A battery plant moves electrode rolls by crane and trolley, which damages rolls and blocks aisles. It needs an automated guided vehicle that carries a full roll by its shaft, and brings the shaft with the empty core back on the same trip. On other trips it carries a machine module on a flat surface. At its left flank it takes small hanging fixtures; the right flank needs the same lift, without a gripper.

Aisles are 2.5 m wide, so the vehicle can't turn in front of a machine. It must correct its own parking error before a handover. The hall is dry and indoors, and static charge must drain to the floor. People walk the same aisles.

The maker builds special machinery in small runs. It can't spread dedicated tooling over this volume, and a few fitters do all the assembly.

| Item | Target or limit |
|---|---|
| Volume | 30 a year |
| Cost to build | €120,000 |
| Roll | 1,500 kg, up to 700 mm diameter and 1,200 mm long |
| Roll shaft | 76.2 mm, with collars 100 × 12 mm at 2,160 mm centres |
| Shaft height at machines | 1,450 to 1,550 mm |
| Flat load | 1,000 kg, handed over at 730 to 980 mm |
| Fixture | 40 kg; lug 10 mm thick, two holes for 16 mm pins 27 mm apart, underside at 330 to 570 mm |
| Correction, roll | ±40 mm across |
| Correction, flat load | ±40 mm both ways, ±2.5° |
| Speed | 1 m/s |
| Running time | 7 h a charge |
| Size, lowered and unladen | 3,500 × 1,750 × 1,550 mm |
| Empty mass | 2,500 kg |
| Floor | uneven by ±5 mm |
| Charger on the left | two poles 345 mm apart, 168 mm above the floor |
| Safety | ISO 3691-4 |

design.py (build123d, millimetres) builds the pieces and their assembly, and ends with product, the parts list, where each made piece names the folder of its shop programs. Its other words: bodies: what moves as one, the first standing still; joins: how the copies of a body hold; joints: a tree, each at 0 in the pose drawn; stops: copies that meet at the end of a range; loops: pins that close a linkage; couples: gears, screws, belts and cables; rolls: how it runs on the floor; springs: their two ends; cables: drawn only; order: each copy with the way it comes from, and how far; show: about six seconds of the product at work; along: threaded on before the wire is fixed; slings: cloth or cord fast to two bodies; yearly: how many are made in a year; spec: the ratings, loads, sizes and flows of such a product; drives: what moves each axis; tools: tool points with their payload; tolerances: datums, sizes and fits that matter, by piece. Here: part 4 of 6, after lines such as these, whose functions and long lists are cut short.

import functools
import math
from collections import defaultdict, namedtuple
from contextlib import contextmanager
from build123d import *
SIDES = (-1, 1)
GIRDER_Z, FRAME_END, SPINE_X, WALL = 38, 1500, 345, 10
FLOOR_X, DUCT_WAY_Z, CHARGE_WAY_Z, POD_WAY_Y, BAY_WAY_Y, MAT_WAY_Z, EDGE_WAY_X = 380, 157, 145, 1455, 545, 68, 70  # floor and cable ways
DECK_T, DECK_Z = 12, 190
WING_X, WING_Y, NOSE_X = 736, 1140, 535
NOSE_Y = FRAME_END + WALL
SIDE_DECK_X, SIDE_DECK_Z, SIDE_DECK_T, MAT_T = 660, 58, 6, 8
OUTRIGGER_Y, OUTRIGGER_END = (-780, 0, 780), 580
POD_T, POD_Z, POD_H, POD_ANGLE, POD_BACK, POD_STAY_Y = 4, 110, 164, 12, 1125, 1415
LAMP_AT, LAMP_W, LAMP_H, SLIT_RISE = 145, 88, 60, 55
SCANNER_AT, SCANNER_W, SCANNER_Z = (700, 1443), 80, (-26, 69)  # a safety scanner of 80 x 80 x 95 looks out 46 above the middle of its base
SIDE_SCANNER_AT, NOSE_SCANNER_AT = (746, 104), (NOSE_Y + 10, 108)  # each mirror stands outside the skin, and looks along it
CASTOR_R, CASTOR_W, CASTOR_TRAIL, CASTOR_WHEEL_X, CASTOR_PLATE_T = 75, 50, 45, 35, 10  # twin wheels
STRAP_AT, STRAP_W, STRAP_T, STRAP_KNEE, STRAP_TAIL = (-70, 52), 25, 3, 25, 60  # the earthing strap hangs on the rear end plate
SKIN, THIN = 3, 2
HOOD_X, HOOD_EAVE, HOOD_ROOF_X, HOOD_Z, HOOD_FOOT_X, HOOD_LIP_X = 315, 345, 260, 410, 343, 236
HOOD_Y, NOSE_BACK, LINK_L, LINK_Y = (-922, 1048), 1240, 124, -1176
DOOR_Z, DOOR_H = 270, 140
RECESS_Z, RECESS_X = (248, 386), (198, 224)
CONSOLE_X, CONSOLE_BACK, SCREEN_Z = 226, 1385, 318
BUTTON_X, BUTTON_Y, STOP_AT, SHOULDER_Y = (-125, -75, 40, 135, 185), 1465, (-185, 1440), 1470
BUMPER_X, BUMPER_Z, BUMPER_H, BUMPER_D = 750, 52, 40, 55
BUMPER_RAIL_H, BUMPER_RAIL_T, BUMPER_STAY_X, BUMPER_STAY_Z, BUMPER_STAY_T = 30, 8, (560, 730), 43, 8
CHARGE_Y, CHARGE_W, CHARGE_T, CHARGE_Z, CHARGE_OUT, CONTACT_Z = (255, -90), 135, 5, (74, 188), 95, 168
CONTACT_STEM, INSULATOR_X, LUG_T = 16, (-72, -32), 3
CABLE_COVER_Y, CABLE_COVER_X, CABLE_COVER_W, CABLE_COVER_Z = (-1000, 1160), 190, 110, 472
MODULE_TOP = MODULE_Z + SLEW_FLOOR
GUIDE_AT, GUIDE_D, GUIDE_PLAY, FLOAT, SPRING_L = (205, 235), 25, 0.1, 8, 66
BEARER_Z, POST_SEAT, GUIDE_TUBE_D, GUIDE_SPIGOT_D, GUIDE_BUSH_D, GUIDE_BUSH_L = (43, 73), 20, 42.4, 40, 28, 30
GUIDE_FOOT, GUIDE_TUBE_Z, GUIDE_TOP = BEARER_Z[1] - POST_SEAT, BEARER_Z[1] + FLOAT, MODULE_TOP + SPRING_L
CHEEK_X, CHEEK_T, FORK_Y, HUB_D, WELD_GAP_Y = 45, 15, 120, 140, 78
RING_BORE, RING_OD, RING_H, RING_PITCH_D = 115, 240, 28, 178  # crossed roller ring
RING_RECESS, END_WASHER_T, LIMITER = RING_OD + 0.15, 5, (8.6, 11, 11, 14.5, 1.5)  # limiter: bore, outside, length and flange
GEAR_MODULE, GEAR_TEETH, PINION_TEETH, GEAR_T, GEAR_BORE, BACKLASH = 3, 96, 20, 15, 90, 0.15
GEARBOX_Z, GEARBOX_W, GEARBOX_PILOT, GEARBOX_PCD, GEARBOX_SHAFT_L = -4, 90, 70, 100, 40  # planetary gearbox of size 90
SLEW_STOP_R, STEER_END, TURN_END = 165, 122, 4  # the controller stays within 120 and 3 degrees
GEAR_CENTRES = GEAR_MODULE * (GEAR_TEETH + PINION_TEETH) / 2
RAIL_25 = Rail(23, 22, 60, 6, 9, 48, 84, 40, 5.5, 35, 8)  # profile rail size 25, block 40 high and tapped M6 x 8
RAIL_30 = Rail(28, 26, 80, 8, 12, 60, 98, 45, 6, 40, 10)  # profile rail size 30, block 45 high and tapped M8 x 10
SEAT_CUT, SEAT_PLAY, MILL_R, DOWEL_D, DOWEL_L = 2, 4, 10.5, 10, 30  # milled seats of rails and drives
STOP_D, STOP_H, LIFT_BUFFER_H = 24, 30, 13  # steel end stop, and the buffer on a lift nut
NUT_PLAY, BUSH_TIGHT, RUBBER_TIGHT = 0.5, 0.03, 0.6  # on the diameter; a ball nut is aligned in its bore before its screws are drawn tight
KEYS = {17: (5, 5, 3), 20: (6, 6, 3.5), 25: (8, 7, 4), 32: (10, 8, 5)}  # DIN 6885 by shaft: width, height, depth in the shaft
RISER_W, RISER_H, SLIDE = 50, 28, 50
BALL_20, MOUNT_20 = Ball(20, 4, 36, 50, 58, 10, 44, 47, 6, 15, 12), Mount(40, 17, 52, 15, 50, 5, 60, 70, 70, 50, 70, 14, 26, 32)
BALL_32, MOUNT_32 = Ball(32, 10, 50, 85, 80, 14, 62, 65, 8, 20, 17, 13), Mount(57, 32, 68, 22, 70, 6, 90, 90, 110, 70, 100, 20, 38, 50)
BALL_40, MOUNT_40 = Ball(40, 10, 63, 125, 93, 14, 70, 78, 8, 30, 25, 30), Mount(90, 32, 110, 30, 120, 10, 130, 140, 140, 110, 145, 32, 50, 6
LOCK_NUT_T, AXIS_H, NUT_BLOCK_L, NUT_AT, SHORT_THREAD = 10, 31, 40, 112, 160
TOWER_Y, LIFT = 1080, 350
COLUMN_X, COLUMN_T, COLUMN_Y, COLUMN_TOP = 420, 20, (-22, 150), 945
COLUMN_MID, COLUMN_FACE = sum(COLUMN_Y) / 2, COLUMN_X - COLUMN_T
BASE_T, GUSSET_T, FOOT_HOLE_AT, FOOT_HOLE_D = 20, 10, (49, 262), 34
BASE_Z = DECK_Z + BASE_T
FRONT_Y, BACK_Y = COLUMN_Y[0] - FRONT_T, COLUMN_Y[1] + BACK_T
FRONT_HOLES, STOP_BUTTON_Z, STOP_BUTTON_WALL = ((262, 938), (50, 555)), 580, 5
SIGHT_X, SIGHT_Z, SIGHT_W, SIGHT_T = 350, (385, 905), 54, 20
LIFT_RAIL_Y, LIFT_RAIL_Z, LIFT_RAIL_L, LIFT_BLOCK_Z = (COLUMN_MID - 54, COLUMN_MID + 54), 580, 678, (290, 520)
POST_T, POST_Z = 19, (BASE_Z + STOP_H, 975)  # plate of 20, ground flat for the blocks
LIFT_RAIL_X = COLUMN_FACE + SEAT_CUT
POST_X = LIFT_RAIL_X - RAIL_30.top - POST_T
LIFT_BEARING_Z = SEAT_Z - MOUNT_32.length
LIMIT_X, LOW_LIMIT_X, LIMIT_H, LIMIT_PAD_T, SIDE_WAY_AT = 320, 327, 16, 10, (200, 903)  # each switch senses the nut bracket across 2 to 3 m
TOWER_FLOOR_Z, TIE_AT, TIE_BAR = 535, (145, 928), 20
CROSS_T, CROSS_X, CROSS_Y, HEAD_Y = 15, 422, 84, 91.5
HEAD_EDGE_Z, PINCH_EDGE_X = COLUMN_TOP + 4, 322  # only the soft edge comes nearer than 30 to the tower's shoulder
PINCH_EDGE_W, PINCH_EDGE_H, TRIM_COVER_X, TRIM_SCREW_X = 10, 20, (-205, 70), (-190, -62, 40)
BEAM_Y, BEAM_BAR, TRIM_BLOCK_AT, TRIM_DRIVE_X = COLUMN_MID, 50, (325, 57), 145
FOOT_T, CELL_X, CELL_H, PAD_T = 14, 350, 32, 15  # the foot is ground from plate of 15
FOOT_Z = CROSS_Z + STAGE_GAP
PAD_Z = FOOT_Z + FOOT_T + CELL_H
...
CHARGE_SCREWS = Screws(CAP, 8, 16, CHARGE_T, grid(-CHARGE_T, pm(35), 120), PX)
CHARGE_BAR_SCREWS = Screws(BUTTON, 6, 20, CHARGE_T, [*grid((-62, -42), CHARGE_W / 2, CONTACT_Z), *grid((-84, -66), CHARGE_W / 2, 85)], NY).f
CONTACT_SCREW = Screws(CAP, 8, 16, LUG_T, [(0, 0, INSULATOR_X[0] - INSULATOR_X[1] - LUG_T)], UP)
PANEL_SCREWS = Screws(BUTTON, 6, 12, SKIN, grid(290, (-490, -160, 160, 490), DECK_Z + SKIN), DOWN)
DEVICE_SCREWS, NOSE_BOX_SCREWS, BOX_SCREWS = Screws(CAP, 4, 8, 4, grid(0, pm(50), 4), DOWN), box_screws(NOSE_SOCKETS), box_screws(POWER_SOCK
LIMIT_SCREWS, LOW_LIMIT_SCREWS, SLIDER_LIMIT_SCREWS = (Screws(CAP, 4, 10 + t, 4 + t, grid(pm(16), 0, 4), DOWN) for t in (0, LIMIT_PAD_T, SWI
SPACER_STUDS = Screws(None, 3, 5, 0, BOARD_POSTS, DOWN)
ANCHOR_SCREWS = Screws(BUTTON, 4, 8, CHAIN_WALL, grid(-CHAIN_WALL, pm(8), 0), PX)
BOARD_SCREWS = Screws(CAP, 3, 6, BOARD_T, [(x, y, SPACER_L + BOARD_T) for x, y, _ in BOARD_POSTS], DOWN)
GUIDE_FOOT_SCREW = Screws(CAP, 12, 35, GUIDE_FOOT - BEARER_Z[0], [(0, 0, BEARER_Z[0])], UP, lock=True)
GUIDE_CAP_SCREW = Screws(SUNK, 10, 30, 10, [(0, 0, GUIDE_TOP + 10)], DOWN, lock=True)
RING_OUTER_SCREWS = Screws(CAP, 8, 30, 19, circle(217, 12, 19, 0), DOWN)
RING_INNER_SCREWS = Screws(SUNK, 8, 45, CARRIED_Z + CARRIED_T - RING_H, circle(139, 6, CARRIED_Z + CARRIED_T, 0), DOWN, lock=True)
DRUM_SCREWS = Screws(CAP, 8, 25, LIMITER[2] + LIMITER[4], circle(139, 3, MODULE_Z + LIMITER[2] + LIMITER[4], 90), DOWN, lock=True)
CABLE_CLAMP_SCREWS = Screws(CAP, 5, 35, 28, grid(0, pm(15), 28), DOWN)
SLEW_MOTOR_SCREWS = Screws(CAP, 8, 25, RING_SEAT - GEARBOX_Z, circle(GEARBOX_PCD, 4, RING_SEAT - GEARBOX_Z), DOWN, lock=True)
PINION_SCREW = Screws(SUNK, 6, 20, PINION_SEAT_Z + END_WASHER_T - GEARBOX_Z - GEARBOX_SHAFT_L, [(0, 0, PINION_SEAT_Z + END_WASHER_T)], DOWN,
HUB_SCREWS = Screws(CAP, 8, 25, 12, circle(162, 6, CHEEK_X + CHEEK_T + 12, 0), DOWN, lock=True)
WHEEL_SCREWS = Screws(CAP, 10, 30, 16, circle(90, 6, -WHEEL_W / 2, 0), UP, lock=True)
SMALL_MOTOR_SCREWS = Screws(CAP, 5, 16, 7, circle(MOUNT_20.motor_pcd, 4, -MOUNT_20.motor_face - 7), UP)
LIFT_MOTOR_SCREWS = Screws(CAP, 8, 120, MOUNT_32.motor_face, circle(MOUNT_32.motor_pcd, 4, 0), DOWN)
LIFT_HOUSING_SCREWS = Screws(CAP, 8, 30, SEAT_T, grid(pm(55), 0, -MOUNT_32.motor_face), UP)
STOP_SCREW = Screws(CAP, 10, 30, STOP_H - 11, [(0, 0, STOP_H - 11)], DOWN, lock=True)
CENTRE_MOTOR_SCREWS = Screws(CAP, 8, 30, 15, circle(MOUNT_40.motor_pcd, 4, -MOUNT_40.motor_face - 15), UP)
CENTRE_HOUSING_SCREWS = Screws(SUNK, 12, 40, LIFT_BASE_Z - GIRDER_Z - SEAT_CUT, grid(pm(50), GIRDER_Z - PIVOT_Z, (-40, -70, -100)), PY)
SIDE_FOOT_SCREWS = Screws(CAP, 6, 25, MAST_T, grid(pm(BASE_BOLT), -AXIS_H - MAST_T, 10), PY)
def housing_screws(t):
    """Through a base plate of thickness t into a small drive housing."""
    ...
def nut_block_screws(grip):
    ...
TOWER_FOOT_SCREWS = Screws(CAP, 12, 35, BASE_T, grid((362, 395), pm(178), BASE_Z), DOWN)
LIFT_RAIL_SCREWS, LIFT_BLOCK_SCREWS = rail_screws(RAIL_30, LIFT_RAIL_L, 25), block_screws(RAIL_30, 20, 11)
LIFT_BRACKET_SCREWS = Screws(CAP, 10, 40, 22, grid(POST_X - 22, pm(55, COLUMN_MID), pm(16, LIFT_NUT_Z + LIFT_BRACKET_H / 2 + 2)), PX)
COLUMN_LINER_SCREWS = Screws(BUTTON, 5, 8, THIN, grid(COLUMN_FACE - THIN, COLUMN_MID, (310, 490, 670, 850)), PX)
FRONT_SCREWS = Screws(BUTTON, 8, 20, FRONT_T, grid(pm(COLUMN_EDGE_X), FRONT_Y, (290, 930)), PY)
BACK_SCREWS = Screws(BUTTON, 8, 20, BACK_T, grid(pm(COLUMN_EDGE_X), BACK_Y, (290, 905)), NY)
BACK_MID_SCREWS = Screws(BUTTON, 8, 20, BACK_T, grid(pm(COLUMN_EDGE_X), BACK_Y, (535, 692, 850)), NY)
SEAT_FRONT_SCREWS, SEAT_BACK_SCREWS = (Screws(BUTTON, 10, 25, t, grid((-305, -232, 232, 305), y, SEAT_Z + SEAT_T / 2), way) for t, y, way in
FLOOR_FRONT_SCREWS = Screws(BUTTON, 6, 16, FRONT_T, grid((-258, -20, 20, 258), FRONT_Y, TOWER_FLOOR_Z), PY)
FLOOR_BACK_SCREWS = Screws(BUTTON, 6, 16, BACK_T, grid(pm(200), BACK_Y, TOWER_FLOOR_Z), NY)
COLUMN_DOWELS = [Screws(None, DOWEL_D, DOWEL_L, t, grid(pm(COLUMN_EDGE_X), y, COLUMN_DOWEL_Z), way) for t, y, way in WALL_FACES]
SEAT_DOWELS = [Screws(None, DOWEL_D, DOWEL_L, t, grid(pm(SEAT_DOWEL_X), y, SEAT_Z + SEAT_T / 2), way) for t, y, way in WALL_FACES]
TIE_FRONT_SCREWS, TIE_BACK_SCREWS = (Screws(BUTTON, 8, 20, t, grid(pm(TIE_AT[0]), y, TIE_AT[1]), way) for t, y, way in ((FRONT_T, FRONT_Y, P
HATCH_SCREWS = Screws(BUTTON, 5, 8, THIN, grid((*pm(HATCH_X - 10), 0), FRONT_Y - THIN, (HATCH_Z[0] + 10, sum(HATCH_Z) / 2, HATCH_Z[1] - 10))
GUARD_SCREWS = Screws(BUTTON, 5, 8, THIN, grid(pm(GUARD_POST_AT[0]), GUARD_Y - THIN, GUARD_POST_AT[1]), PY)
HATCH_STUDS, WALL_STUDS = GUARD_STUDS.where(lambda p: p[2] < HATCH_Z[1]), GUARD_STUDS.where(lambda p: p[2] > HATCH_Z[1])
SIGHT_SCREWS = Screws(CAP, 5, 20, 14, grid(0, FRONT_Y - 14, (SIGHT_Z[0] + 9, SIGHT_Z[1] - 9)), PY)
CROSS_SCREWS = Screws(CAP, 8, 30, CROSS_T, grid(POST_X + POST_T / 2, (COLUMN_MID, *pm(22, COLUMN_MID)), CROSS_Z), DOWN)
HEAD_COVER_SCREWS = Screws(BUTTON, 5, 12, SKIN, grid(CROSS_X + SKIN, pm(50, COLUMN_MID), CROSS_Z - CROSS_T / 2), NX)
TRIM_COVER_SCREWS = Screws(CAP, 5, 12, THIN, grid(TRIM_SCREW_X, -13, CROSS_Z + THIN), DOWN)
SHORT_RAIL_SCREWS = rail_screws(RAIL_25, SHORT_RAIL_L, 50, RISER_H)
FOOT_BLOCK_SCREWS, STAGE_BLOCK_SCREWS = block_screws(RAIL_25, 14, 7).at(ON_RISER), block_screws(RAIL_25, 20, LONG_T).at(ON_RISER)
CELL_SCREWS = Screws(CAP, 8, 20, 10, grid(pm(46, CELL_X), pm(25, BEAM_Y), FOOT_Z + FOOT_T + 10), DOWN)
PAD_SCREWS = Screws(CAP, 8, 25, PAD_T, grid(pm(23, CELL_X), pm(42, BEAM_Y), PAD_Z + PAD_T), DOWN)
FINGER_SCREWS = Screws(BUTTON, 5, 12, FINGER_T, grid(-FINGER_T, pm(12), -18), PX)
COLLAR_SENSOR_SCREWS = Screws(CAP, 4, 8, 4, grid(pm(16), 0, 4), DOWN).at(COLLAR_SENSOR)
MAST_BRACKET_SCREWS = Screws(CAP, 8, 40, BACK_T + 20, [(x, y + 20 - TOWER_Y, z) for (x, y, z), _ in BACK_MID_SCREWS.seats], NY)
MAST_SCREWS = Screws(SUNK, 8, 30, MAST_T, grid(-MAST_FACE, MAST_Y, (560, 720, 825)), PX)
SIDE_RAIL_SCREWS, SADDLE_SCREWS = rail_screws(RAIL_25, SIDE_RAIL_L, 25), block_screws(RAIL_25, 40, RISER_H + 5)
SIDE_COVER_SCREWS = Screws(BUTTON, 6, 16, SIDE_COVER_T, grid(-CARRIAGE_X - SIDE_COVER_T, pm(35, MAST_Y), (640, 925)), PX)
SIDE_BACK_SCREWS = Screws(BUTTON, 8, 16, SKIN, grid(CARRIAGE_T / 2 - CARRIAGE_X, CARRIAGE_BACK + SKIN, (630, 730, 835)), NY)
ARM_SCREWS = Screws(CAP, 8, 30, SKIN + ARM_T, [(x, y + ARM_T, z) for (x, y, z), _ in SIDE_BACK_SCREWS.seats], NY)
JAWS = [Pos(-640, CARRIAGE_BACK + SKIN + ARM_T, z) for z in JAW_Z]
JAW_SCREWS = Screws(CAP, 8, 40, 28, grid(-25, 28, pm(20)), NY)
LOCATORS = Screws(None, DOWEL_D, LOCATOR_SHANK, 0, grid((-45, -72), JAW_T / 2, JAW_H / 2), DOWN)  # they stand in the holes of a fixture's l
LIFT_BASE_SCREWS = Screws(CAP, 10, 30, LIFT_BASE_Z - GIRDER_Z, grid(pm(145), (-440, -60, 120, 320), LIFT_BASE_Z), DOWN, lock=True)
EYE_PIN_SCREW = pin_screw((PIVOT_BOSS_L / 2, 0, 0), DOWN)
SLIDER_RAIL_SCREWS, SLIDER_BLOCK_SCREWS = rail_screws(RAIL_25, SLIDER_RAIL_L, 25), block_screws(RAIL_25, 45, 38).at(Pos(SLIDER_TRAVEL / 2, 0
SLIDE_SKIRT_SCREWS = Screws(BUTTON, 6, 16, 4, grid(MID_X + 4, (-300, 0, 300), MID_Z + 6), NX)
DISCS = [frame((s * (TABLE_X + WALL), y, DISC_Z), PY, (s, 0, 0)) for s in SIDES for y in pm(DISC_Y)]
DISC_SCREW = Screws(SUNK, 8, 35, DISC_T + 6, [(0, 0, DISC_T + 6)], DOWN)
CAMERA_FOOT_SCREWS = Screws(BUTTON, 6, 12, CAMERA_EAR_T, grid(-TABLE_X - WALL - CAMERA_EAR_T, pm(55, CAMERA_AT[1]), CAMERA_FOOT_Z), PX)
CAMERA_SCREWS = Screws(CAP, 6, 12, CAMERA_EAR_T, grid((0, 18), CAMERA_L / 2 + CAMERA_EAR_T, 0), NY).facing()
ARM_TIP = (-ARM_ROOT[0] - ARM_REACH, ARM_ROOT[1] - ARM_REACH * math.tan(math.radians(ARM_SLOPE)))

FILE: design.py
def chain_link(x, span):
    block(pm(CHAIN_H / 2, x), pm(CHAIN_W / 2), span)
    block(pm(CHAIN_H / 2 - CHAIN_WALL, x), pm(CHAIN_W / 2 - CHAIN_WALL), span, CUT)


def make_chain_anchor():
    with BuildPart() as anchor:
        chain_link(-CHAIN_H / 2, (-CHAIN_TAB - CHAIN_LINK, -CHAIN_TAB))
        block((-CHAIN_WALL, 0), pm(CHAIN_W / 2), (-CHAIN_TAB, 8))
        clear(ANCHOR_SCREWS)
    return anchor.part


def make_chain_head():
    with BuildPart() as head:
        block(pm(32), pm(CHAIN_W / 2), (-CHAIN_FLANGE_T, 0))
        chain_link(0, (-CHAIN_LINK, 0))
        block((-CHAIN_H, 0), pm(CHAIN_W / 2), (-32, -CHAIN_FLANGE_T), CUT)  # the last link is open
        tap(chain_head_screws(0), through=CHAIN_FLANGE_T)
    return head.part


def make_cable_clamp():
    with BuildPart() as clamp:
        plate("z", (0, CABLE_CLAMP_SCREWS.grip), pm(10), pm(22), 3)
        for d, z in ((11, 12), (6, 21.5)):
            holes([(-10, 0, z)], PX, d, 20)
        clear(CABLE_CLAMP_SCREWS)
    return clamp.part


def make_standoff(d, flats, length, stud):
    with BuildPart() as spacer:
        with BuildSketch():
            RegularPolygon(flats / 2, 6, major_radius=False)
        extrude(amount=length)
        disc(d, -stud, 0)
        disc(d, length - 2 * d, length, CUT)
    return spacer.part


def make_blanking_plug():
    with BuildPart() as blank:
        turned([(0, -14), (11, -14), (11, 0), (14, 0), (13, 2), (0, 2)])
    return blank.part


def make_button(head, height):
    with BuildPart() as button:
        turned([(0, -34), (11, -34), (11, 0), (15, 0), (15, 6), (head / 2, 7), (head / 2, height - 3), (head / 2 - 4, height), (0, height)])
    return button.part


def make_touch_screen():
    with BuildPart() as screen:
        y = -CONSOLE_BACK - THIN
        plate("y", (y - 22, y), pm(100), pm(62, SCREEN_Z), 6)
        plate("y", (y - 22, y - 21), pm(80), pm(48, SCREEN_Z), 2, CUT)
        tap(SCREEN_SCREWS)
    return screen.part


def make_corner_lamp():
    with BuildPart() as lamp:
        plate("y", (-8, POD_T + 20), pm(LAMP_W / 2, LAMP_AT), pm(LAMP_H / 2), 15)
        chamfer(lamp.edges().group_by(Axis.Y)[0], 4)
        block((LAMP_AT - 63, LAMP_AT), (POD_T, POD_T + 4), pm(25))
        clear(LAMP_SCREWS)
    return lamp.part


def make_corner_scanner():
    with BuildPart() as scanner:
        turned([(0, 0), (24, 0), (24, -8), (22, -8), (21, -22), (24, -22), (24, -30), (0, -30)])
        tap(SCANNER_SCREWS)
    return scanner.part


def make_safety_scanner():
    with BuildPart() as scanner:
        r, (low, top) = SCANNER_W / 2, SCANNER_Z
        turned([(0, -low), (r - 9, -low), (r - 3, top - 9), (r - 1, top - 9), (r - 1, top - 3), (r - 4, top), (0, top)])
        plate("z", pm(-low), pm(r), pm(r), 14)
        tap(SIDE_SCANNER_SCREWS.at(ON_BRACKET.inverse()))
    return scanner.part


def make_floor_reader():
    with BuildPart() as reader:
        block(pm(54, 150), (-FRAME_END, 4 - FRAME_END), pm(15, 85))
        plate("z", (70, 120), pm(35, 150), (-FRAME_END, 70 - FRAME_END), 5)
        rods([(150, 38 - FRAME_END, 70)], DOWN, 40, 8)
        clear(READER_SCREWS)
    return reader.part


def make_earthing_strap():
    with BuildPart() as strap:
        (x, z), y, low = STRAP_AT, STRAP_T / 2 - FRAME_END, STRAP_T / 2  # it trails on the floor, and drains the charge that the tyres build up
        folded("x", pm(STRAP_W / 2, x), [(y, z + STRAP_W / 2), (y, low + STRAP_KNEE), (y + STRAP_KNEE, low), (y + STRAP_TAIL, low)], STRAP_T)
        clear(STRAP_SCREW)
    return strap.part


def make_deck_mat():
    with BuildPart() as mat:
        z = SIDE_DECK_Z + SIDE_DECK_T
        plate("z", (z, z + MAT_T), (SPINE_X + 1, SIDE_DECK_X), pm(WING_Y - 1), 6)
    return mat.part


def make_bumper_edge():
    with BuildPart() as edge:
        y = -NOSE_Y - SKIN - BUMPER_RAIL_T
        plate("x", pm(BUMPER_X), (y - BUMPER_D, y + BUMPER_RAIL_T - 1), pm(BUMPER_H / 2, BUMPER_Z))
        fillet(edge.edges().filter_by(Axis.X).group_by(Axis.Y)[0], 15)
        block(pm(BUMPER_X), (y, y + BUMPER_RAIL_T), pm((BUMPER_RAIL_H - RUBBER_TIGHT) / 2, BUMPER_Z), CUT)  # its lips grip the rail, and it pulls off for the screws
    return edge.part


def make_pinch_edge():
    with BuildPart() as edge:
        y = COLUMN_MID - CROSS_Y  # under the cross bar, it meets a finger on the tower's wall before the steel does
        plate("x", pm(PINCH_EDGE_X), (y, y + PINCH_EDGE_W), (POST_Z[1] - PINCH_EDGE_H, POST_Z[1]))
        fillet(edge.edges().filter_by(Axis.X).group_by(Axis.Z)[0], 4)
    return edge.part


def make_head_edge():
    with BuildPart() as edge:
        span, x, y = (HEAD_EDGE_Z, POST_Z[1]), CROSS_X + SKIN, HEAD_Y + SKIN  # the head cover's skirt: it stops the lift when it meets a finger on the shoulder
        block((POST_X, x), pm(y, COLUMN_MID), span)
        fillet(edge.edges().filter_by(Axis.Z).group_by(Axis.X)[-1], 2 * SKIN)
        block((POST_X, x - PINCH_EDGE_W), pm(y - PINCH_EDGE_W, COLUMN_MID), span, CUT)
    return edge.part


def make_cable_lug():
    with BuildPart() as lug:
        z, drop = INSULATOR_X[0] - INSULATOR_X[1], CONTACT_Z - CHARGE_WAY_Z
        plate("z", (z - LUG_T, z), (-11, drop + 6), pm(11), 5)
        rods([(drop, 0, z - LUG_T)], DOWN, 10, 13)
        clear(CONTACT_SCREW)
    return lug.part


def make_load_cell():
    with BuildPart() as cell:
        z = FOOT_Z + FOOT_T
        plate("z", (z, z + 10), pm(58, CELL_X), pm(36, BEAM_Y), 8)
        rods([(CELL_X, BEAM_Y, z)], UP, 56, CELL_H)
        plate("z", (PAD_Z - 12, PAD_Z), pm(33, CELL_X), pm(52, BEAM_Y), 8)
        clear(CELL_SCREWS)
        tap(PAD_SCREWS, through=12)
    return cell.part


def make_limit_switch():
    with BuildPart() as switch:
        plate("z", (0, 4), pm(22), pm(8), 3)
        plate("z", (4, LIMIT_H), pm(10), pm(8), 2)
        clear(LIMIT_SCREWS)
    return switch.part


def make_table_camera():
    with BuildPart() as camera:
        plate("y", pm(CAMERA_L / 2), (-32, 30), pm(30), 10)
        tap(CAMERA_SCREWS)
    return camera.part


def make_camera_optics():
    with BuildPart() as optics:
        plate("x", (-34, -32), (-78, 52), pm(18), 16)
        rods(grid(-34, (-48, -10, 28), 0), NX, 28, 4)
    return optics.part


def make_camera_lamp():
    with BuildPart() as lamp:
        plate("x", (-42, -32), (56, 88), pm(20), 8)
    return lamp.part


# ---------------------------------------------------------------- the erection: every copy's place, body, joins and step
PLACES, BODIES = defaultdict(list), defaultdict(list, frame=[])
JOINS, JOINTS, COUPLES, STOPS, DRIVES, SPRINGS, LOOPS, WHEELS, TOOLS, ORDER = ([] for _ in range(10))
SIZES = {20: (BALL_20, MOUNT_20, "Small"), 32: (BALL_32, MOUNT_32, "Lift"), 40: (BALL_40, MOUNT_40, "Centre")}
ScrewDrive = namedtuple("ScrewDrive", "shaft holder")
SCREWS, GROUPS, STATIONS, BENCHES = {}, defaultdict(int), [(HERE, "frame")], [ORDER]


@contextmanager
def station(place=HERE, body=None):
    """What follows is placed in this frame, and belongs to this body."""
    STATIONS.append((STATIONS[-1][0] * place, body or STATIONS[-1][1]))
    yield
    STATIONS.pop()


def point(p=(0, 0, 0)):
    return [round(v, 3) + 0.0 for v in spot(STATIONS[-1][0], p)]


def way_of(way):
    return [round(v, 6) + 0.0 for v in heading(STATIONS[-1][0], way)]


def step(copies, way, travel=600, path=None):
    BENCHES[-1].append({"put": copies, **({"path": [way_of(move) for move in path]} if path else {"from": way_of(way), "travel": travel})})


@contextmanager
def bench(name, way=UP, **how):
    """What follows is built aside, and then put in as one."""
    GROUPS[name] += 1
    name, steps = f"{name} {GROUPS[name]}", []
    BENCHES.append(steps)
    yield
    BENCHES.pop()
    BENCHES[-1].append({"group": name, "steps": steps})
    step(["@" + name], way, **how)

def lay(name, place=HERE, body=None):
    PLACES[name].append(STATIONS[-1][0] * place)
    copy = f"{name}-{len(PLACES[name])}"
    BODIES[body or STATIONS[-1][1]].append(copy)
    return copy


def put(name, *places, way=UP, body=None, **how):
    copies = [lay(name, place, body) for place in places or [HERE]]
    step(copies, way, **how)
    return copies if len(copies) > 1 else copies[0]


def unit(*parts, way=UP, **how):
    """The parts of one bought unit, each as (name, place, body)."""
    copies = [lay(*part) for part in parts]
    step(copies, way, **how)
    return copies


def fasten(*patterns, body=None, onward=None, sunk=0):
    """Screws come straight in; where they are shut in, onward is the rest of their way."""
    for screws in patterns:
        SCREWS[screws.name] = (screws.kind, screws.d, screws.length)
        for way in dict.fromkeys(tuple(round(v, 6) for v in way) for _, way in screws.seats):
            out = -Vector(way)
            put(screws.name, *[aimed(p, out) for p, w in screws.seats if math.dist(w, way) < 0.01], way=out, body=body, travel=screws.length + sunk + 5, path=onward and [out * (screws.length + 45), onward])


def guide(name, rail, screws, carrier, blocks, shift):
    """A rail along x of the station with its blocks, which are pushed aside for the screws beneath them."""
    _, *runners = unit((f"{name} rail",), *[(f"{name} rail block", Pos(x, 0, 0), carrier) for x in blocks])
    hidden = lambda p: any(abs(p[0] - x) < rail.block_l / 2 + rail.bolt for x in blocks)
    fasten(screws.where(lambda p: not hidden(p)), screws.where(hidden))
    BENCHES[-1][-1]["aside"] = {runner: way_of((shift, 0, 0)) for runner in runners}
    return runners


def stop_sleeve(place):
    """A hard stop; the controller ends each slide's travel 2 mm before it."""
    with station(place):
        sleeve = put("Stop sleeve", travel=40)
        fasten(STOP_SCREW)
    return sleeve


def dowel(copy, *patterns):
    for dowels in patterns:
        join("press", copy, *put("Dowel", *dowels.along(0), way=-Vector(dowels.seats[0][1]), travel=DOWEL_L + 5))


def fit_chain_anchor(chain):
    put("Chain anchor", chain_anchor(chain), way=NX, travel=40)
    fasten(ANCHOR_SCREWS.at(chain_anchor(chain)))


def fit_chain_head(chain, t):
    put("Chain head", chain_head(chain), way=DOWN, travel=60)
    fasten(chain_head_screws(t).at(chain_head(chain)))


def join(kind, copy, *others):
    JOINS.extend([copy, other, kind] for other in others)


def joint(name, kind, on, moves, at=(0, 0, 0), axis=UP, limits=None, **more):
    JOINTS.append({"name": name, "type": kind, "on": on, "moves": moves, "at": point(at), "axis": way_of(axis), **({"range": list(limits)} if limits else {}), **more})


def stop(name, at, *between):
    STOPS.append({"joint": name, "at": at, "between": list(between)})


def drive(name, motor, rated, peak, speed):
    DRIVES.append({"joint": name, "by": motor, "rated": rated, "peak": peak, "speed": speed, "brake": True})


def screw_drive(size, name, rotor, screw, holder, carrier, nut_at, sense, holder_place=None, buffer_at=None):
    """Housing, bearing unit, ball screw with its nut in the holder, lock nut and key, along z of the station."""
    ball, mount, housing = SIZES[size]
    nut_place = Pos(0, 0, nut_at)
    put(f"{housing} drive housing")
    support, _ = unit((f"Bearing unit {ball.journal} housing",), (f"Bearing unit {ball.journal} inner rings", HERE, rotor))
    fasten(bearing_screws(mount))
    with bench("ball screw", travel=200):
        shaft, nut = unit((f"{screw} screw", HERE, rotor), (f"{screw} nut", nut_place, carrier))
        holder = put(holder, holder_place or nut_place, way=DOWN, body=carrier, travel=700)
        fasten(nut_screws(ball).at(nut_place), body=carrier)
        if buffer_at:
            ring = put("Lift buffer", Pos(0, 0, nut_at + ball.flange_t - ball.nut_l - LIFT_BUFFER_H), way=DOWN, body=carrier)
            join("glue", ring, nut)
            stop(name, buffer_at, ring, support)
    put(f"Lock nut M{ball.journal}", Pos(0, 0, -mount.depth - 2), way=DOWN, body=rotor, travel=150)
    if ball.end in KEYS:
        put(f"Key for shaft {ball.end}", body=rotor, path=[(6, 0, 0), (0, 0, -150)])
    joint(rotor, "hinge", STATIONS[-1][1], rotor)
    COUPLES.append({"follows": rotor, "drive": name, "ratio": -sense * 360 / ball.lead, "between": [shaft, nut], "unit": True})
    return ScrewDrive(shaft, holder)


def motor(size, rotor, screw):
    """The coupling is clamped on the motor first; its other hub is clamped on the screw through the hole in the housing."""
    ball, mount, name = SIZES[size]
    with bench("motor", DOWN, travel=120):
        case, shaft = unit((f"{name} servo",), (f"{name} servo shaft", HERE, rotor))
        join("clamp", put(f"Coupling {ball.end} to {mount.shaft}", body=rotor, travel=60), shaft, screw)
    return [case, shaft]


def small_drive(name, carrier, place, screw="Short ball", nut_at=NUT_AT, sense=1, speed=20):
    with station(place), bench("small drive", PY):
        shaft = screw_drive(20, name, f"{name} screw", screw, "Nut block", carrier, nut_at, sense).shaft
        drive(name, motor(20, f"{name} screw", shaft), 1800, 5000, speed)  # 1.27 N m on a lead of 4
        fasten(SMALL_MOTOR_SCREWS)
    return shaft


def short_rails(name, carrier, places):
    """Rails on risers for a travel of 50 to each side; each block meets a stop sleeve at one end."""
    for place in places:
        with station(place):
            put("Rail riser")
            with station(ON_RISER):
                runner, = guide("Short", RAIL_25, SHORT_RAIL_SCREWS, carrier, [0], SLIDE)
            stop(name, -SLIDE if sum(way_of(PX)) > 0 else SLIDE, runner, stop_sleeve(RISER_STOP))


def slewing_joint(name, carrier, end, speed):
    """Ring, hub, gear, motor, pinion and fixed stops on a plate; the ring's seat is z = 0 of the station."""
    rotor, sense = f"{name} pinion", way_of(UP)[2]
    unit(("Slewing ring outer",), ("Slewing ring inner", HERE, carrier))
    fasten(RING_OUTER_SCREWS)
    servo = unit(("Slewing servo", SLEW_MOTOR), ("Slewing servo shaft", PINION, rotor), way=DOWN, travel=70)
    fasten(SLEW_MOTOR_SCREWS.at(SLEW_MOTOR))
    pinion = put("Slewing pinion", PINION, body=rotor)
    put("End washer", PINION, body=rotor)
    fasten(PINION_SCREW.at(PINION), body=rotor)
    sleeves = {round(s * sense * end): stop_sleeve(place) for s, place in zip(SIDES, slew_stops(end))}
    put("Gear hub", body=carrier)
    gear = put("Slewing gear", body=carrier)
    joint(name, "hinge", STATIONS[-1][1], carrier, (0, 0, RING_H / 2), (0, 0, sense), pm(end))
    joint(rotor, "hinge", STATIONS[-1][1], rotor, (0, GEAR_CENTRES, GEARBOX_Z), (0, 0, sense))
    COUPLES.append({"follows": rotor, "drive": name, "ratio": -GEAR_TEETH / PINION_TEETH, "between": [pinion, gear]})
    drive(name, servo, 250, 450, speed)  # 1.27 N m x 50 x 4.8
    return sleeves


def turning_stop(name, slew, sleeves):
    moving = stop_sleeve(slew * SLEW_STOP)
    for at, fixed in sleeves.items():
        stop(name, at, moving, fixed)


def erect_chassis():
    floor = put("Floor plate")
    girders = put("Girder", *ENDS)
    join("weld", floor, *girders)
    for end, girder in zip(ENDS, girders):
        for bar in put("Outrigger", *[end * Pos(0, y, 0) for y in OUTRIGGER_Y]):
            join("weld", bar, floor, girder)
    for end, pair in zip(ENDS, (girders, girders[::-1])):
        with station(end):
            wall, front = put("Cross wall"), put("End plate", way=NY)
            join("weld", wall, floor, *girders)
            join("weld", front, *girders)
            wings = put("Wing wall", HERE, Pos(0, -2 * WING_Y - WALL, 0) * HALF_TURN)
            for wing, girder in zip(wings, pair):
                join("weld", wing, girder)
            for post in GUIDES:
                right, inner = post.position.X > 0, post.position.Y > 0
                join("weld", put("Post bearer", MODULE * post * ENDS[not right]), pair[not right], *[wall] * inner)
            deck = put("Deck plate")
            join("weld", deck, *girders, wall, front, *wings)
            join("weld", deck, *put("Pod stay", HERE, Pos(WALL - 2 * WING_X, 0, 0), way=NY))
    for end in ENDS:
        with station(end):
            with bench("nose scanner", path=[(0, 75, 0), (0, 0, 300)]):
                put("Nose bracket")
                put("Nose scanner", NOSE_SCANNER * ON_BRACKET, way=NY)
                fasten(NOSE_SCANNER_SCREWS.at(NOSE_SCANNER))
            put("Floor code reader", path=[(0, 30, 0), (0, 0, 300)])
            put("Nose box", NOSE_BOX, path=[(0, 40, 0), (0, 0, 300)])
            put("Safety box", SAFETY_BOX, path=[(0, 40, 0), (0, 0, 300)])
            fasten(NOSE_BRACKET_SCREWS, READER_SCREWS, NOSE_BOX_SCREWS.at(NOSE_BOX, SAFETY_BOX))
            put("Guide post", *[MODULE * post for post in GUIDES])
            fasten(GUIDE_FOOT_SCREW.at(*[MODULE * post for post in GUIDES]))
            deck = put("Side deck", way=PX)
            fasten(SIDE_DECK_SCREWS)
            join("glue", put("Deck mat", way=PX), deck)
            put("Corner scanner", *SCANNERS, way=NY)
            fasten(SCANNER_SCREWS.at(*SCANNERS))
            for place in (SCANNER_BRACKET, flipped(SIDE_SCANNER_AT[1]) * SCANNER_BRACKET):
                with bench("side scanner", PY, travel=100):
                    put("Scanner bracket", place)
                    put("Side scanner", Pos(spot(place * ON_BRACKET)), way=PY)
                    fasten(SIDE_SCANNER_SCREWS.at(place))
                fasten(SCANNER_BRACKET_SCREWS.at(place))
    with station(HALF_TURN):
        put("Earthing strap", way=PY, travel=40)
        fasten(STRAP_SCREW)
    for n, place in enumerate(CASTORS, 1):
        with station(place):
            swivel = f"castor {n} swivel"
            wheels = {f"castor {n} wheel {side}": (x, CASTOR_TRAIL, CASTOR_R) for side, x in zip("AB", pm(CASTOR_WHEEL_X))}
            with bench("castor", path=[(0, 0, 14), (0, -35, 0), (0, 0, 300)]):
                tyres = unit(("Castor plate",), ("Castor fork", HERE, swivel), *[("Castor wheel", frame(hub, PY, PX), wheel) for wheel, hub in wheels.items()])[2:]
                put("Castor lid")
                fasten(CASTOR_SCREWS)
                for s in SIDES:
                    put("Nut M10", *CASTOR_SCREWS.where(lambda p: s * p[0] > 0).along(CASTOR_SCREWS.grip), path=[(0, 0, -17), (s * 60, 0, 0)])
            fasten(CASTOR_LID_SCREWS)
            joint(swivel, "hinge", "frame", swivel, (0, 0, DECK_Z - 22))
            for (wheel, hub), tyre in zip(wheels.items(), tyres):
                joint(wheel, "hinge", swivel, wheel, hub, PX)
                WHEELS.append([wheel, tyre])
    for place in PODS:
        with station(place):
            with bench("pod", path=[(0, -80, 0), (300, 0, 0)]):
                join("weld", put("Corner pod"), put("Bumper stay", Pos(0, 0, POD_Z + way_of(UP)[2] * (BUMPER_STAY_Z - POD_Z)), way=NY))
                put("Corner lamp", POD_FACE, way=heading(POD_FACE, PY), travel=20)
                fasten(LAMP_SCREWS.at(POD_FACE))
            fasten(POD_WALL_SCREWS, POD_STAY_SCREWS, POD_DECK_SCREWS.where(lambda p: point(p)[2] > POD_Z))
    for place in CHARGERS:
        with station(place):
            bracket = put("Charge bracket", way=NX)
            fasten(CHARGE_SCREWS)
            join("press", put("Cable bush", aimed((-CHARGE_T, 0, CHARGE_WAY_Z), PX), way=NX), bracket)
            with bench("contact", NX):
                put("Charge insulator")
                put("Charge contact", CONTACT, way=NX)
                put("Cable lug", CONTACT, way=PX, travel=20)
                fasten(CONTACT_SCREW.at(CONTACT))
            put("Charge guide", way=NX)
            fasten(CHARGE_BAR_SCREWS)


def erect_drive_module(end, clamp, bearer):
    module, fork, wheel = f"{end} module", f"{end} fork", f"{end} wheel"
    with bench("drive module"), station(body=module):
        carrier = put("Module plate")
        tubes = put("Guide tube", *GUIDES, way=DOWN)
        join("weld", carrier, *tubes)
        for way, z in ((DOWN, GUIDE_TUBE_Z), (UP, MODULE_TOP - GUIDE_BUSH_L)):
            for tube, bush in zip(tubes, put("Guide bush", *[post * Pos(0, 0, z) for post in GUIDES], way=way, travel=40)):
                join("press", bush, tube)
        with station(STEER_SLEW):
            sleeves = slewing_joint(f"{end} steering", fork, STEER_END, 45)
        with station(body=fork):
            with bench("fork", DOWN):
                top, cheek = put("Fork top"), put("Fork cheek", way=DOWN)
                join("weld", top, cheek)
                for rib in put("Fork rib", *[Pos(0, y, 0) for y in pm(FORK_Y - 9)], way=PX):
                    join("weld", rib, top, cheek)
                turning_stop(f"{end} steering", STEER_SLEW, sleeves)
            fasten(RING_INNER_SCREWS.at(STEER_SLEW))
            put("Cable drum")
            put("Compression limiter", *DRUM_SCREWS.along(LIMITER[4]), travel=40)
            fasten(DRUM_SCREWS, sunk=8)
            with station(AXLE):
                servo = unit(("Traction servo",), ("Traction servo flange", HERE, wheel))
                fasten(HUB_SCREWS)
                tyre = unit(("Drive wheel centre", HERE, wheel), ("Drive wheel tyre", HERE, wheel), way=DOWN)[1]
                fasten(WHEEL_SCREWS, body=wheel)
                joint(f"{end} traction", "hinge", fork, wheel, axis=(0, 0, way_of(UP)[0]))
        put("Cable clamp", clamp)
        fasten(CABLE_CLAMP_SCREWS.at(clamp))
    drive(f"{end} traction", servo, 175, 450, 458)  # 6.4 N m x 32; 1 m/s
    WHEELS.append([f"{end} traction", tyre])
    coils = put("Module spring", *[post * Pos(0, 0, GUIDE_TOP - SPRING_L) for post in GUIDES])
    caps = put("Spring cap", *GUIDES)
    fasten(GUIDE_CAP_SCREW.at(*GUIDES))
    SPRINGS.extend({"copy": coil, "from": [module, point(spot(post, (0, 0, GUIDE_TOP - SPRING_L)))], "to": ["frame", point(spot(post, (0, 0, GUIDE_TOP)))]} for coil, post in zip(coils, GUIDES))
    joint(f"{end} suspension", "slide", "frame", module, spot(GUIDES[0], (0, 0, MODULE_TOP - GUIDE_BUSH_L / 2)), UP, pm(FLOAT), holds_by="load")  # its springs hold it against the floor
    stop(f"{end} suspension", -FLOAT, tubes[0], bearer)
    stop(f"{end} suspension", FLOAT, tubes[0], caps[0])


def slider_rails(carrier, rails):
    for place in rails:
        with station(place):
            guide("Slider", RAIL_25, SLIDER_RAIL_SCREWS, carrier, [SLIDER_TRAVEL / 2], -SLIDER_TRAVEL)


def erect_scissor():
    middle = (0, (PIVOT_Y + SLIDER_Y) / 2, (PIVOT_Z + TOP_PIVOT_Z) / 2)
    base_lugs = [end * Pos(INNER_X, s * PIVOT_Y, PIVOT_Z) for end, s in zip(ENDS, (1, -1))]
    table_lugs = [Pos(x, PIVOT_Y, TOP_PIVOT_Z) * Rot(180, 0, 0) for x in (INNER_X - PIVOT_GAP - SCISSOR_T, PIVOT_GAP - INNER_X)]
    base_bosses = [lug * Pos(-PIVOT_BOSS_L, 0, 0) for lug in base_lugs]
    table_bosses = [lug * Pos(x, 0, 0) for lug, x in zip(table_lugs, (-PIVOT_BOSS_L, SCISSOR_T))]
    arm_bosses = [Pos(*middle) * Rot(SCISSOR_ANGLE, 0, 0) * end * Pos(INNER_X - PIVOT_BOSS_L, 0, 0) for end in ENDS]

    def bosses(plates, places, way=UP):
        for carrier, boss in zip(plates, put("Pivot boss", *places, way=way)):
            join("weld", boss, carrier)

    def pins(x, y, z, body, screws):
        for s in SIDES:
            put("Pivot pin", aimed((s * (x - PIVOT_GAP), y, z), (s, 0, 0)), way=(s, 0, 0), body=body, travel=85)
        fasten(screws, body=body, sunk=12)

    def arms(which, x, slope, eyes):
        with station(Pos(*middle) * Rot(slope, 0, 0), f"{which.lower()} arms"):
            tube = put(f"{which} brace", Pos(0, math.copysign(BRACE_AT - SCISSOR_L / 2, slope), 0))
            bars = [put(f"{which} arm", end * Pos(x, 0, 0), way=heading(end, PX)) for end in ENDS]
            join("weld", tube, *bars)
            for s, bar in zip((1, -1), bars):
                join("press", bar, *put("Pivot bush", *[aimed((s * x, y, 0), (s, 0, 0)) for y in eyes], way=(-s, 0, 0), travel=40))
        return bars

    with bench("scissor lift", travel=900):
        base = put("Lift base")
        lugs, tie, shoulder = put("Base lug", *base_lugs), put("Lug tie"), put("Thrust block")
        ribs = put("Base rib", Pos(RIB_X, 0, 0), Pos(-RIB_X - RIB_T, 0, 0))
        join("weld", base, *lugs, tie, shoulder, *ribs)
        join("weld", tie, *lugs, *ribs)
        join("weld", shoulder, *ribs)
        bosses(lugs, base_bosses)
        blocks = {at: put("Slider stop", *[Pos(x, SLIDER_Y + at + s * SLIDER_W / 2, LIFT_BASE_Z) * turn for x in pm(SLIDER_STOP_X + SCISSOR_T / 2)]) for at, s, turn in ((0, 1, HERE), (-SLIDER_TRAVEL, -1, HALF_TURN))}
        slider_rails("lower slider", LOW_RAILS)
        put("Switch block", *SLIDER_LIMITS)
        put("Limit switch", *SLIDER_LIMITS)
        fasten(SLIDER_LIMIT_SCREWS.at(*SLIDER_LIMITS))
        with station(CENTRE_DRIVE), bench("centre drive", PY):
            screw = screw_drive(40, "centre lift", "centre screw", "Centre ball", "Lower slider", "lower slider", CENTRE_NUT_AT, -1, CENTRE_DRIVE.inverse())
            drive("centre lift", motor(40, "centre screw", screw.shaft), 48000, 90000, 25)  # 4.77 N m x 20 on a lead of 10
            fasten(CENTRE_MOTOR_SCREWS)
        fasten(CENTRE_HOUSING_SCREWS.at(CENTRE_DRIVE))
        fasten(SLIDER_BLOCK_SCREWS.at(*LOW_RAILS), body="lower slider")
        for at, pair in blocks.items():
            join("weld", base, *pair)
            stop("centre lift", at, screw.holder, pair[0])
        with bench("inner arms"), station(body="inner arms"):
            bosses(arms("Inner", INNER_X, SCISSOR_ANGLE, pm(SCISSOR_L / 2)), arm_bosses)
        pins(INNER_X, SLIDER_Y, PIVOT_Z, "lower slider", slider_pin_screws(INNER_X, PIVOT_Z))
        with bench("outer arms"):
            arms("Outer", OUTER_X, -SCISSOR_ANGLE, (0, *pm(SCISSOR_L / 2)))
        pins(OUTER_X, PIVOT_Y, PIVOT_Z, "frame", EYE_PIN_SCREW.at(*base_bosses))
        pins(OUTER_X, *middle[1:], "inner arms", EYE_PIN_SCREW.at(*arm_bosses))
    fasten(LIFT_BASE_SCREWS)
    with bench("table frame"), station(body="table"):
        table = put("Table plate")
        ends = put("Table end", *ENDS)
        join("weld", table, *ends)
        sides = put("Table side", *ENDS)
        for side in sides:
            join("weld", side, table, *ends)
        join("press", sides[1], put("Cable bush", aimed((-TABLE_X, CAMERA_AT[1], CAMERA_FOOT_Z), NX), way=PX, travel=40))
        lugs = put("Table lug", *table_lugs, way=DOWN)
        join("weld", table, *lugs, put("Lock boss", Pos(LOCK_X, LOCK_Y, UNDER_TABLE), way=DOWN))
        bosses(lugs, table_bosses, DOWN)
        fit_chain_head(TABLE_CHAIN, TABLE_T)
        slider_rails("upper slider", HIGH_RAILS)
        put("Upper slider", way=DOWN, body="upper slider")
        fasten(SLIDER_BLOCK_SCREWS.at(*HIGH_RAILS), body="upper slider")
        small_drive("table long", "long slide", LONG_DRIVE)
        fasten(housing_screws(TABLE_T).at(LONG_DRIVE))
    pins(INNER_X, PIVOT_Y, TOP_PIVOT_Z, "table", EYE_PIN_SCREW.at(*table_bosses))
    pins(OUTER_X, SLIDER_Y, TOP_PIVOT_Z, "upper slider", slider_pin_screws(OUTER_X, TOP_PIVOT_Z))
    join("rests", put("Lock pin", Pos(LOCK_X, LOCK_PARK_Y, TABLE_Z), body="table", travel=100), table)
    x_in, x_out = INNER_X + SCISSOR_T / 2, OUTER_X + SCISSOR_T / 2
    joint("centre lift", "slide", "frame", "lower slider", (LOW_RAIL_X, SLIDER_Y, LIFT_BASE_Z + RAIL_25.h), PY, (-SLIDER_TRAVEL, 0))  # lowers the table by 300
    joint("inner arms", "hinge", "lower slider", "inner arms", (x_in, SLIDER_Y, PIVOT_Z), PX)
    joint("outer arms", "hinge", "frame", "outer arms", (x_out, PIVOT_Y, PIVOT_Z), PX)
    joint("table pivot", "hinge", "inner arms", "table", (x_in, PIVOT_Y, TOP_PIVOT_Z), PX)
    joint("upper slider", "slide", "table", "upper slider", (HIGH_RAIL_X, SLIDER_Y, UNDER_TABLE - RAIL_25.h), PY, (-SLIDER_TRAVEL, 0))
    LOOPS.append({"between": ["outer arms", "inner arms"], "at": point((x_out, *middle[1:])), "axis": list(PX)})
    LOOPS.append({"between": ["outer arms", "upper slider"], "at": point((x_out, SLIDER_Y, TOP_PIVOT_Z)), "axis": list(PX)})


def erect_table():
    with station(body="table"):
        short_rails("table long", "long slide", LONG_RAILS)
        put("Power box", TABLE_BOX)
        fasten(BOX_SCREWS.at(TABLE_BOX))
        for place in DISCS:
            with station(place):
                put("Table buffer")
                put("Buffer face")
                fasten(DISC_SCREW)
        bracket = put("Camera bracket", way=NX)
        fasten(CAMERA_FOOT_SCREWS)
        join("press", bracket, put("Cable bush", aimed((-TABLE_X - WALL - CAMERA_EAR_T, CAMERA_AT[1], CAMERA_FOOT_Z), PX), way=NX))
        unit(("Table camera", CAMERA), ("Table camera optics", CAMERA), ("Table camera lamp", CAMERA), way=NX)
        fasten(CAMERA_SCREWS.at(CAMERA))
    with station(body="long slide"):
        with bench("long slide"):
            put("Long slide")
            small_drive("table cross", "cross slide", CROSS_DRIVE)
            fasten(housing_screws(LONG_T + LONG_SKIM).at(CROSS_DRIVE))
        fasten(STAGE_BLOCK_SCREWS.at(*LONG_RAILS), nut_block_screws(LONG_T).at(LONG_DRIVE * Pos(0, 0, NUT_AT)))
        short_rails("table cross", "cross slide", CROSS_RAILS)
    with station(body="cross slide"):
        with bench("cross slide"):
            put("Cross slide")
            with station(TABLE_SLEW):
                sleeves = slewing_joint("table turn", "table top", TURN_END, 2)
        fasten(FOOT_BLOCK_SCREWS.at(*CROSS_RAILS), nut_block_screws(8).at(CROSS_DRIVE * Pos(0, 0, NUT_AT)))
        for end in ENDS:
            put("Slide skirt", end, way=heading(end, PX))
            fasten(SLIDE_SKIRT_SCREWS.at(end))
    with bench("table top"), station(body="table top"):
        top = put("Table top")
        turning_stop("table turn", TABLE_SLEW, sleeves)
        join("glue", top, *put("Table pad", *[Pos(p) for p in grid(*map(pm, TOP_PAD_AT), TOP_Z)]))
    TOOLS.append({"on": top, "at": [0, 0, TOP_Z], "payload_kg": 1000})
    fasten(RING_INNER_SCREWS.at(TABLE_SLEW), body="table top")
    joint("table long", "slide", "table", "long slide", (*LONG_BLOCK_AT, LONG_Z - RAIL_25.top + RAIL_25.h), PY, pm(SLIDE))
    joint("table cross", "slide", "long slide", "cross slide", (*CROSS_BLOCK_AT, MID_Z - RAIL_25.top + RAIL_25.h), PX, pm(SLIDE))


def erect_electrics():
    for end, devices, places in zip(ENDS, (RIGHT_DEVICES, LEFT_DEVICES), (RIGHT_PLACES, LEFT_PLACES)):
        with station(end):
            with bench("panel", PX):
                put("Control panel")
                if end is HERE:
                    fit_chain_anchor(TABLE_CHAIN)
            fasten(PANEL_SCREWS)
            for name, place in zip(devices.values(), places):
                put(name, place, way=PX)
                fasten(DEVICE_SCREWS.at(place))
    with station(HALF_TURN * BOARD):
        put("Board spacer", *[Pos(*p) for p, _ in SPACER_STUDS.seats], travel=20)
        put("Safety board", Pos(0, 0, SPACER_L))
        fasten(BOARD_SCREWS)


def button(name, place, t):
    with station(place):
        put(name, travel=40)
        put("Button nut", Pos(0, 0, -t - 6), way=DOWN, travel=35)

def erect_hood():
    put("Hood side right", way=PX)
    put("Hood side left", way=NX)
    fasten(HOOD_SCREWS)
    for name, span in DOORS.items():
        put(name, way=PX)
        put(name, Pos(-2 * HOOD_X - THIN, 0, 0), way=NX)
        fasten(door_screws(span).at(HERE, flipped(DOOR_Z)))
    for end in ENDS:
        with station(end):
            with bench("nose", path=[(0, -60, 0), (0, 0, 300)]):
                front, hood = put("Nose front"), put("Nose hood", way=PY)
                console = put("Console", way=DOWN)
                cheeks = put("Console cheek", Pos(CONSOLE_X, 0, 0), Pos(-CONSOLE_X - THIN, 0, 0), way=DOWN)
                join("weld", front, hood, console)
                join("weld", console, *cheeks)
                put("Touch screen", way=NY)
                fasten(SCREEN_SCREWS)
                for name, x in zip(("Reset button", "Start button", "Mode selector", "Reset button", "Start button"), BUTTON_X):
                    button(name, Pos(x, -BUTTON_Y, RECESS_Z[0]), THIN)
                button("Emergency stop button", Pos(STOP_AT[0], -STOP_AT[1], RECESS_Z[0]), THIN)
                for place in SHOULDERS:
                    button("Shoulder button", place, SKIN)
                join("glue", put("Nose window", way=NY), front)
            fasten(NOSE_SCREWS)
            rail = put("Bumper rail", way=NY)
            fasten(BUMPER_SCREWS)
            join("press", put("Cable sleeve", aimed((EDGE_WAY_X, -NOSE_Y - SKIN - BUMPER_RAIL_T, BUMPER_Z), PY), way=NY), rail)
            join("clamp", put("Bumper edge", way=NY), rail)
    put("Hood link", *[Pos(0, LINK_Y, 0) * end for end in ENDS])
    fasten(LINK_SCREWS)
    for end, y in zip(ENDS, CABLE_COVER_Y):
        put("Hood lid", end, way=heading(end, NY), travel=1000)
        put("Bellows sill", end, way=heading(end, NY), travel=100)
        put("Battery lid", end)
        fasten(LID_SCREWS.at(end), BATTERY_LID_SCREWS.at(end))
        put("Cable cover", Pos(0, y, 0))
        fasten(CABLE_COVER_SCREWS.at(Pos(0, y, 0)))
    with bench("boom"):
        foot, post, arm = put("Boom foot"), put("Boom post"), put("Boom arm")
        join("weld", post, foot, arm)
    fasten(BOOM_SCREWS)
    BENCHES[-1].append({"put": [lay("Bellows", body="table")], "in_place": "opened"})
    fasten(BELLOWS_FOOT_SCREWS)
    fasten(BELLOWS_HEAD_SCREWS, body="table")


def erect_column(lift, carriage, right, masted):
    column, s = COLUMNS[not right], 1 if right else -1
    base = put("Column base", HERE if right else flipped(DECK_Z + BASE_T / 2))
    upright = put("Column plate right" if right else "Column plate left")
    gusset = put("Foot gusset", Pos(COLUMN_X if right else -COLUMN_X - GUSSET_T, 0, 0), way=(s, 0, 0))
    join("weld", base, upright, gusset)
    join("weld", upright, gusset)
    with station(column):
        put("Column liner", way=NX)
        fasten(COLUMN_LINER_SCREWS)
        for place in LIFT_RAILS:
            with station(place):
                guide("Lift", RAIL_30, LIFT_RAIL_SCREWS, carriage, [z - LIFT_RAIL_Z for z in LIFT_BLOCK_Z], 120)
        low = stop_sleeve(LIFT_STOP)
        if masted:
            join("press", put("Blanking plug", STOP_BUTTON, way=PX, travel=30), upright)
        else:
            button("Emergency stop button", STOP_BUTTON, STOP_BUTTON_WALL)  # within reach from each side
    if right:
        put("Switch pad", LIMITS[0], way=NX)
        put("Limit switch", LIMITS[0], way=NX)
        fasten(LOW_LIMIT_SCREWS.at(LIMITS[0]))
    with station(column):
        post = put("Push post", way=NX, body=carriage)
        fasten(LIFT_BLOCK_SCREWS.at(*LIFT_BLOCKS), body=carriage)
    stop(lift, 0, post, low)


def erect_beam(end, beam):
    for place in BEAM_ENDS:
        with station(place):
            put("Beam foot")
            fasten(FOOT_BLOCK_SCREWS.at(*TRIM_PAIR), *([nut_block_screws(8).at(TRIM_DRIVE * Pos(0, 0, NUT_AT))] if place is HERE else []))
            put("Load cell")
            fasten(CELL_SCREWS)
    with bench("beam"):
        bar = put(f"{end.title()} beam")
        for place in BEAM_ENDS:
            with station(place):
                knees = [put("Beam knee", way=DOWN)] if beam.rise else []
                seat = put("Beam pad", way=DOWN)
                join("weld", (knees or [seat])[0], bar, *([seat] if knees else []))
                for turn in ENDS:
                    join("weld", put(f"{end.title()} beam rib", Pos(CELL_X, BEAM_Y, PAD_Z + PAD_T) * turn, way=heading(turn, PY)), seat, bar)
    fasten(PAD_SCREWS.at(*BEAM_ENDS))
    for place in BEAM_ENDS:
        with station(place * cradle(beam)):
            support = put(f"{end.title()} cradle")
            fasten(cradle_screws(beam))
            with station(Pos(0, 0, beam.block_h)):
                join("glue", support, *put("Cradle liner", *[Pos(seat_at(beam), y, CHEEK_H - SEAT_DEPTH) for y in pm((BEAM_BAR + COLLAR_SLOT) / 4)]))
                put("Cradle finger", way=NX)
                fasten(FINGER_SCREWS)
                put("Collar sensor", COLLAR_SENSOR, way=NX, travel=100)
                fasten(COLLAR_SENSOR_SCREWS)
                seat = point((seat_at(beam), 0, CHEEK_H - SEAT_DEPTH))
    TOOLS.append({"on": support, "at": seat, "payload_kg": 750})


def erect_tower(end, beam):
    lift, trim, carriage, masted = f"{end} lift", f"{end} trim", f"{end} carriage", end == "front"
    with bench("tower", travel=500):
        back = put("Tower back")
        join("press", back, *put("Cable bush", *[aimed((x, BACK_Y, SIDE_WAY_AT[1]), NY) for x in pm(SIDE_WAY_AT[0])], way=PY))
        put("Limit switch", LIMITS[1], way=NY)
        fasten(LIMIT_SCREWS.at(LIMITS[1]))
        for right in (True, False):
            with bench("column", NY):
                erect_column(lift, carriage, right, masted)
        fasten(BACK_SCREWS, *([] if masted else [BACK_MID_SCREWS]))
        shafts = []
        for side, column in zip(("right", "left"), COLUMNS):
            rotor = f"{end} {side} screw"
            with station(column):
                with station(LIFT_DRIVE), bench("lift screw", DOWN):
                    screw = screw_drive(32, lift, rotor, "Lift ball", "Lift nut bracket", carriage, LIFT_NUT_AT, -1, LIFT_DRIVE.inverse(), buffer_at=LIFT)
                    tail = Pos(0, 0, LIFT_BEARING_Z - BASE_Z + 2)
                    inner, _ = unit(("Bearing 6204 inner ring", tail, rotor), ("Bearing 6204 outer ring", tail), travel=30)  # floats in its seat
                    join("press", inner, screw.shaft)
                fasten(LIFT_BRACKET_SCREWS, body=carriage, onward=(-150, 0, 0))
                shafts.append((rotor, screw.shaft))
        put("Drive seat")
        fasten(SEAT_BACK_SCREWS)
        dowel(back, COLUMN_DOWELS[1], SEAT_DOWELS[1])
        for column, (rotor, shaft) in zip(COLUMNS, shafts):
            with station(column * LIFT_DRIVE):
                fasten(LIFT_HOUSING_SCREWS)
                drive(lift, motor(32, rotor, shaft), 12000, 30000, 30)  # 2.39 N m x 10 on a lead of 10, each
                fasten(LIFT_MOTOR_SCREWS, onward=(0, -200, 0))
        put("Servo drive", *TOWER_DRIVES, way=NY)
        put("Power box", TOWER_BOX, way=NY)
        fasten(DEVICE_SCREWS.at(*TOWER_DRIVES), BOX_SCREWS.at(TOWER_BOX))
        put("Tower floor", way=NY)
        put("Tower tie", Pos(-TIE_AT[0], 0, 0), way=NY)
        with bench("tie", NY):
            put("Tower tie", Pos(TIE_AT[0], 0, 0))
            fit_chain_anchor(TOWER_CHAIN)
        fasten(FLOOR_BACK_SCREWS, TIE_BACK_SCREWS)
        front = put("Tower front", way=NY)
        fasten(FRONT_SCREWS, SEAT_FRONT_SCREWS, FLOOR_FRONT_SCREWS, TIE_FRONT_SCREWS)
        dowel(front, COLUMN_DOWELS[0], SEAT_DOWELS[0])
        with bench("hatch", NY):
            put("Hatch")
            put("Guard post", *[aimed(p, NY) for p, _ in HATCH_STUDS.seats], way=NY, travel=20)
            put("Nut M5", *HATCH_STUDS.along(THIN), way=PY, travel=20)
        fasten(HATCH_SCREWS)
        for depth in range(THIN, 0, -1):  # washers make up the hatch's thickness
            put("Washer M5", *[place * Pos(0, 0, -1) for place in WALL_STUDS.along(depth)], way=NY, travel=20)
        put("Guard post", *[aimed(p, NY) for p, _ in WALL_STUDS.seats], way=NY, travel=20)
        put("Hatch guard", way=NY)
        fasten(GUARD_SCREWS)
        for x in pm(SIGHT_X):
            with station(Pos(x, 0, 0)):
                sight = put("Sight frame", way=NY)
                fasten(SIGHT_SCREWS)
                join("glue", put("Sight pane", way=NY), sight)
        with station(body=carriage):
            with bench("cross bar"):
                join("glue", put("Cross bar"), *put("Pinch edge", *COLUMNS, way=DOWN), *put("Head edge", *COLUMNS, way=DOWN))
                fit_chain_head(TOWER_CHAIN, CROSS_T)
                small_drive(trim, f"{end} beam", TRIM_DRIVE)
                fasten(housing_screws(CROSS_T).at(TRIM_DRIVE))
            fasten(CROSS_SCREWS.at(*COLUMNS))
            short_rails(trim, f"{end} beam", TRIM_RAILS)
            put("Trim cover")
            fasten(TRIM_COVER_SCREWS)
            for column in COLUMNS:
                put("Head cover", column, way=heading(column, PX))
                fasten(HEAD_COVER_SCREWS.at(column))
        with station(body=f"{end} beam"):
            erect_beam(end, beam)
    fasten(TOWER_FOOT_SCREWS.at(*ENDS))
    joint(lift, "slide", "frame", carriage, (LIFT_RAIL_X - RAIL_30.h, LIFT_RAIL_Y[0], LIFT_BLOCK_Z[1]), UP, (0, LIFT))
    joint(trim, "slide", carriage, f"{end} beam", spot(TRIM_PAIR[0] * ON_RISER, (0, 0, RAIL_25.h)), PX, pm(SLIDE))


def erect_side_carriage(side, place):
    name, carriage = f"{side} side lift", f"{side} side carriage"
    with station(place):
        put("Mast bracket", way=NX)
    fasten(MAST_BRACKET_SCREWS.where(lambda p: (p[0] < 0) == (side == "left")))
    with station(place):
        with bench("mast", NX):
            put("Mast")
            with station(SIDE_RAIL):
                low, high = guide("Side", RAIL_25, SIDE_RAIL_SCREWS, carriage, [z - SIDE_RAIL_Z for z in SIDE_BLOCK_Z], -SIDE_LIFT)
            for at, runner, end in zip((-SIDE_LIFT, 0), (low, high), SIDE_STOPS):
                stop(name, at, runner, stop_sleeve(end))
            shaft = small_drive(name, carriage, SIDE_DRIVE, "Side ball", SIDE_NUT_AT, -1, 50)
            fasten(housing_screws(MAST_T).at(SIDE_DRIVE))
            with station(SIDE_FOOT):
                inner, _ = unit(("Bearing 6002 inner ring", HERE, f"{name} screw"), ("Bearing 6002 outer ring",))  # floats in its seat
                join("press", inner, shaft)
                put("Side screw foot")
                fasten(SIDE_FOOT_SCREWS)
        fasten(MAST_SCREWS)
        with station(body=carriage):
            put("Block saddle", *SIDE_BLOCKS, way=NX)
            put("Carriage plate", way=NX)
            fasten(SADDLE_SCREWS.at(*SIDE_BLOCKS), nut_block_screws(8).at(SIDE_DRIVE * Pos(0, 0, SIDE_NUT_AT)))
        joint(name, "slide", "frame", carriage, (SEAT_CUT - MAST_FACE - RAIL_25.h, SIDE_RAIL_Y, SIDE_BLOCK_Z[0]), UP, (-SIDE_LIFT, 0))
    with station(body=carriage):
        put(f"Side cover {side}", way=heading(place, NX))
        fasten(SIDE_COVER_SCREWS.at(place))
        back = HERE if side == "left" else Pos(0, 2 * CARRIAGE_BACK + SKIN, 0) * HALF_TURN
        put("Side back", back, way=PY, travel=100)
        if side == "right":
            fasten(SIDE_BACK_SCREWS.at(Pos(2 * CARRIAGE_X - CARRIAGE_T, 0, 0)))
            return
        with bench("arm", NX):
            arm = put("Arm plate")
            join("weld", put("Arm strap", Pos(ARM_TIP[0], CARRIAGE_BACK + SKIN, ARM_TIP[1]) * Rot(0, -ARM_SLOPE, 0)), arm)
            with station(JAWS[0]):
                jaw = put("Arm jaw", way=PY)
                join("press", jaw, *put("Locating pin", *[Pos(p) for p, _ in LOCATORS.seats], travel=LOCATOR_SHANK + 5))
            put("Arm jaw", JAWS[1], way=PY)
            fasten(JAW_SCREWS.at(*JAWS))
        fasten(ARM_SCREWS)
        # the lug of a fixture, 10 thick, passes between pins and upper jaw with 5 to spare above and below, and slides down the cones as the carriage rises
        TOOLS.append({"on": jaw, "at": list(spot(JAWS[0], (-70, JAW_T / 2, JAW_H / 2))), "payload_kg": 40})
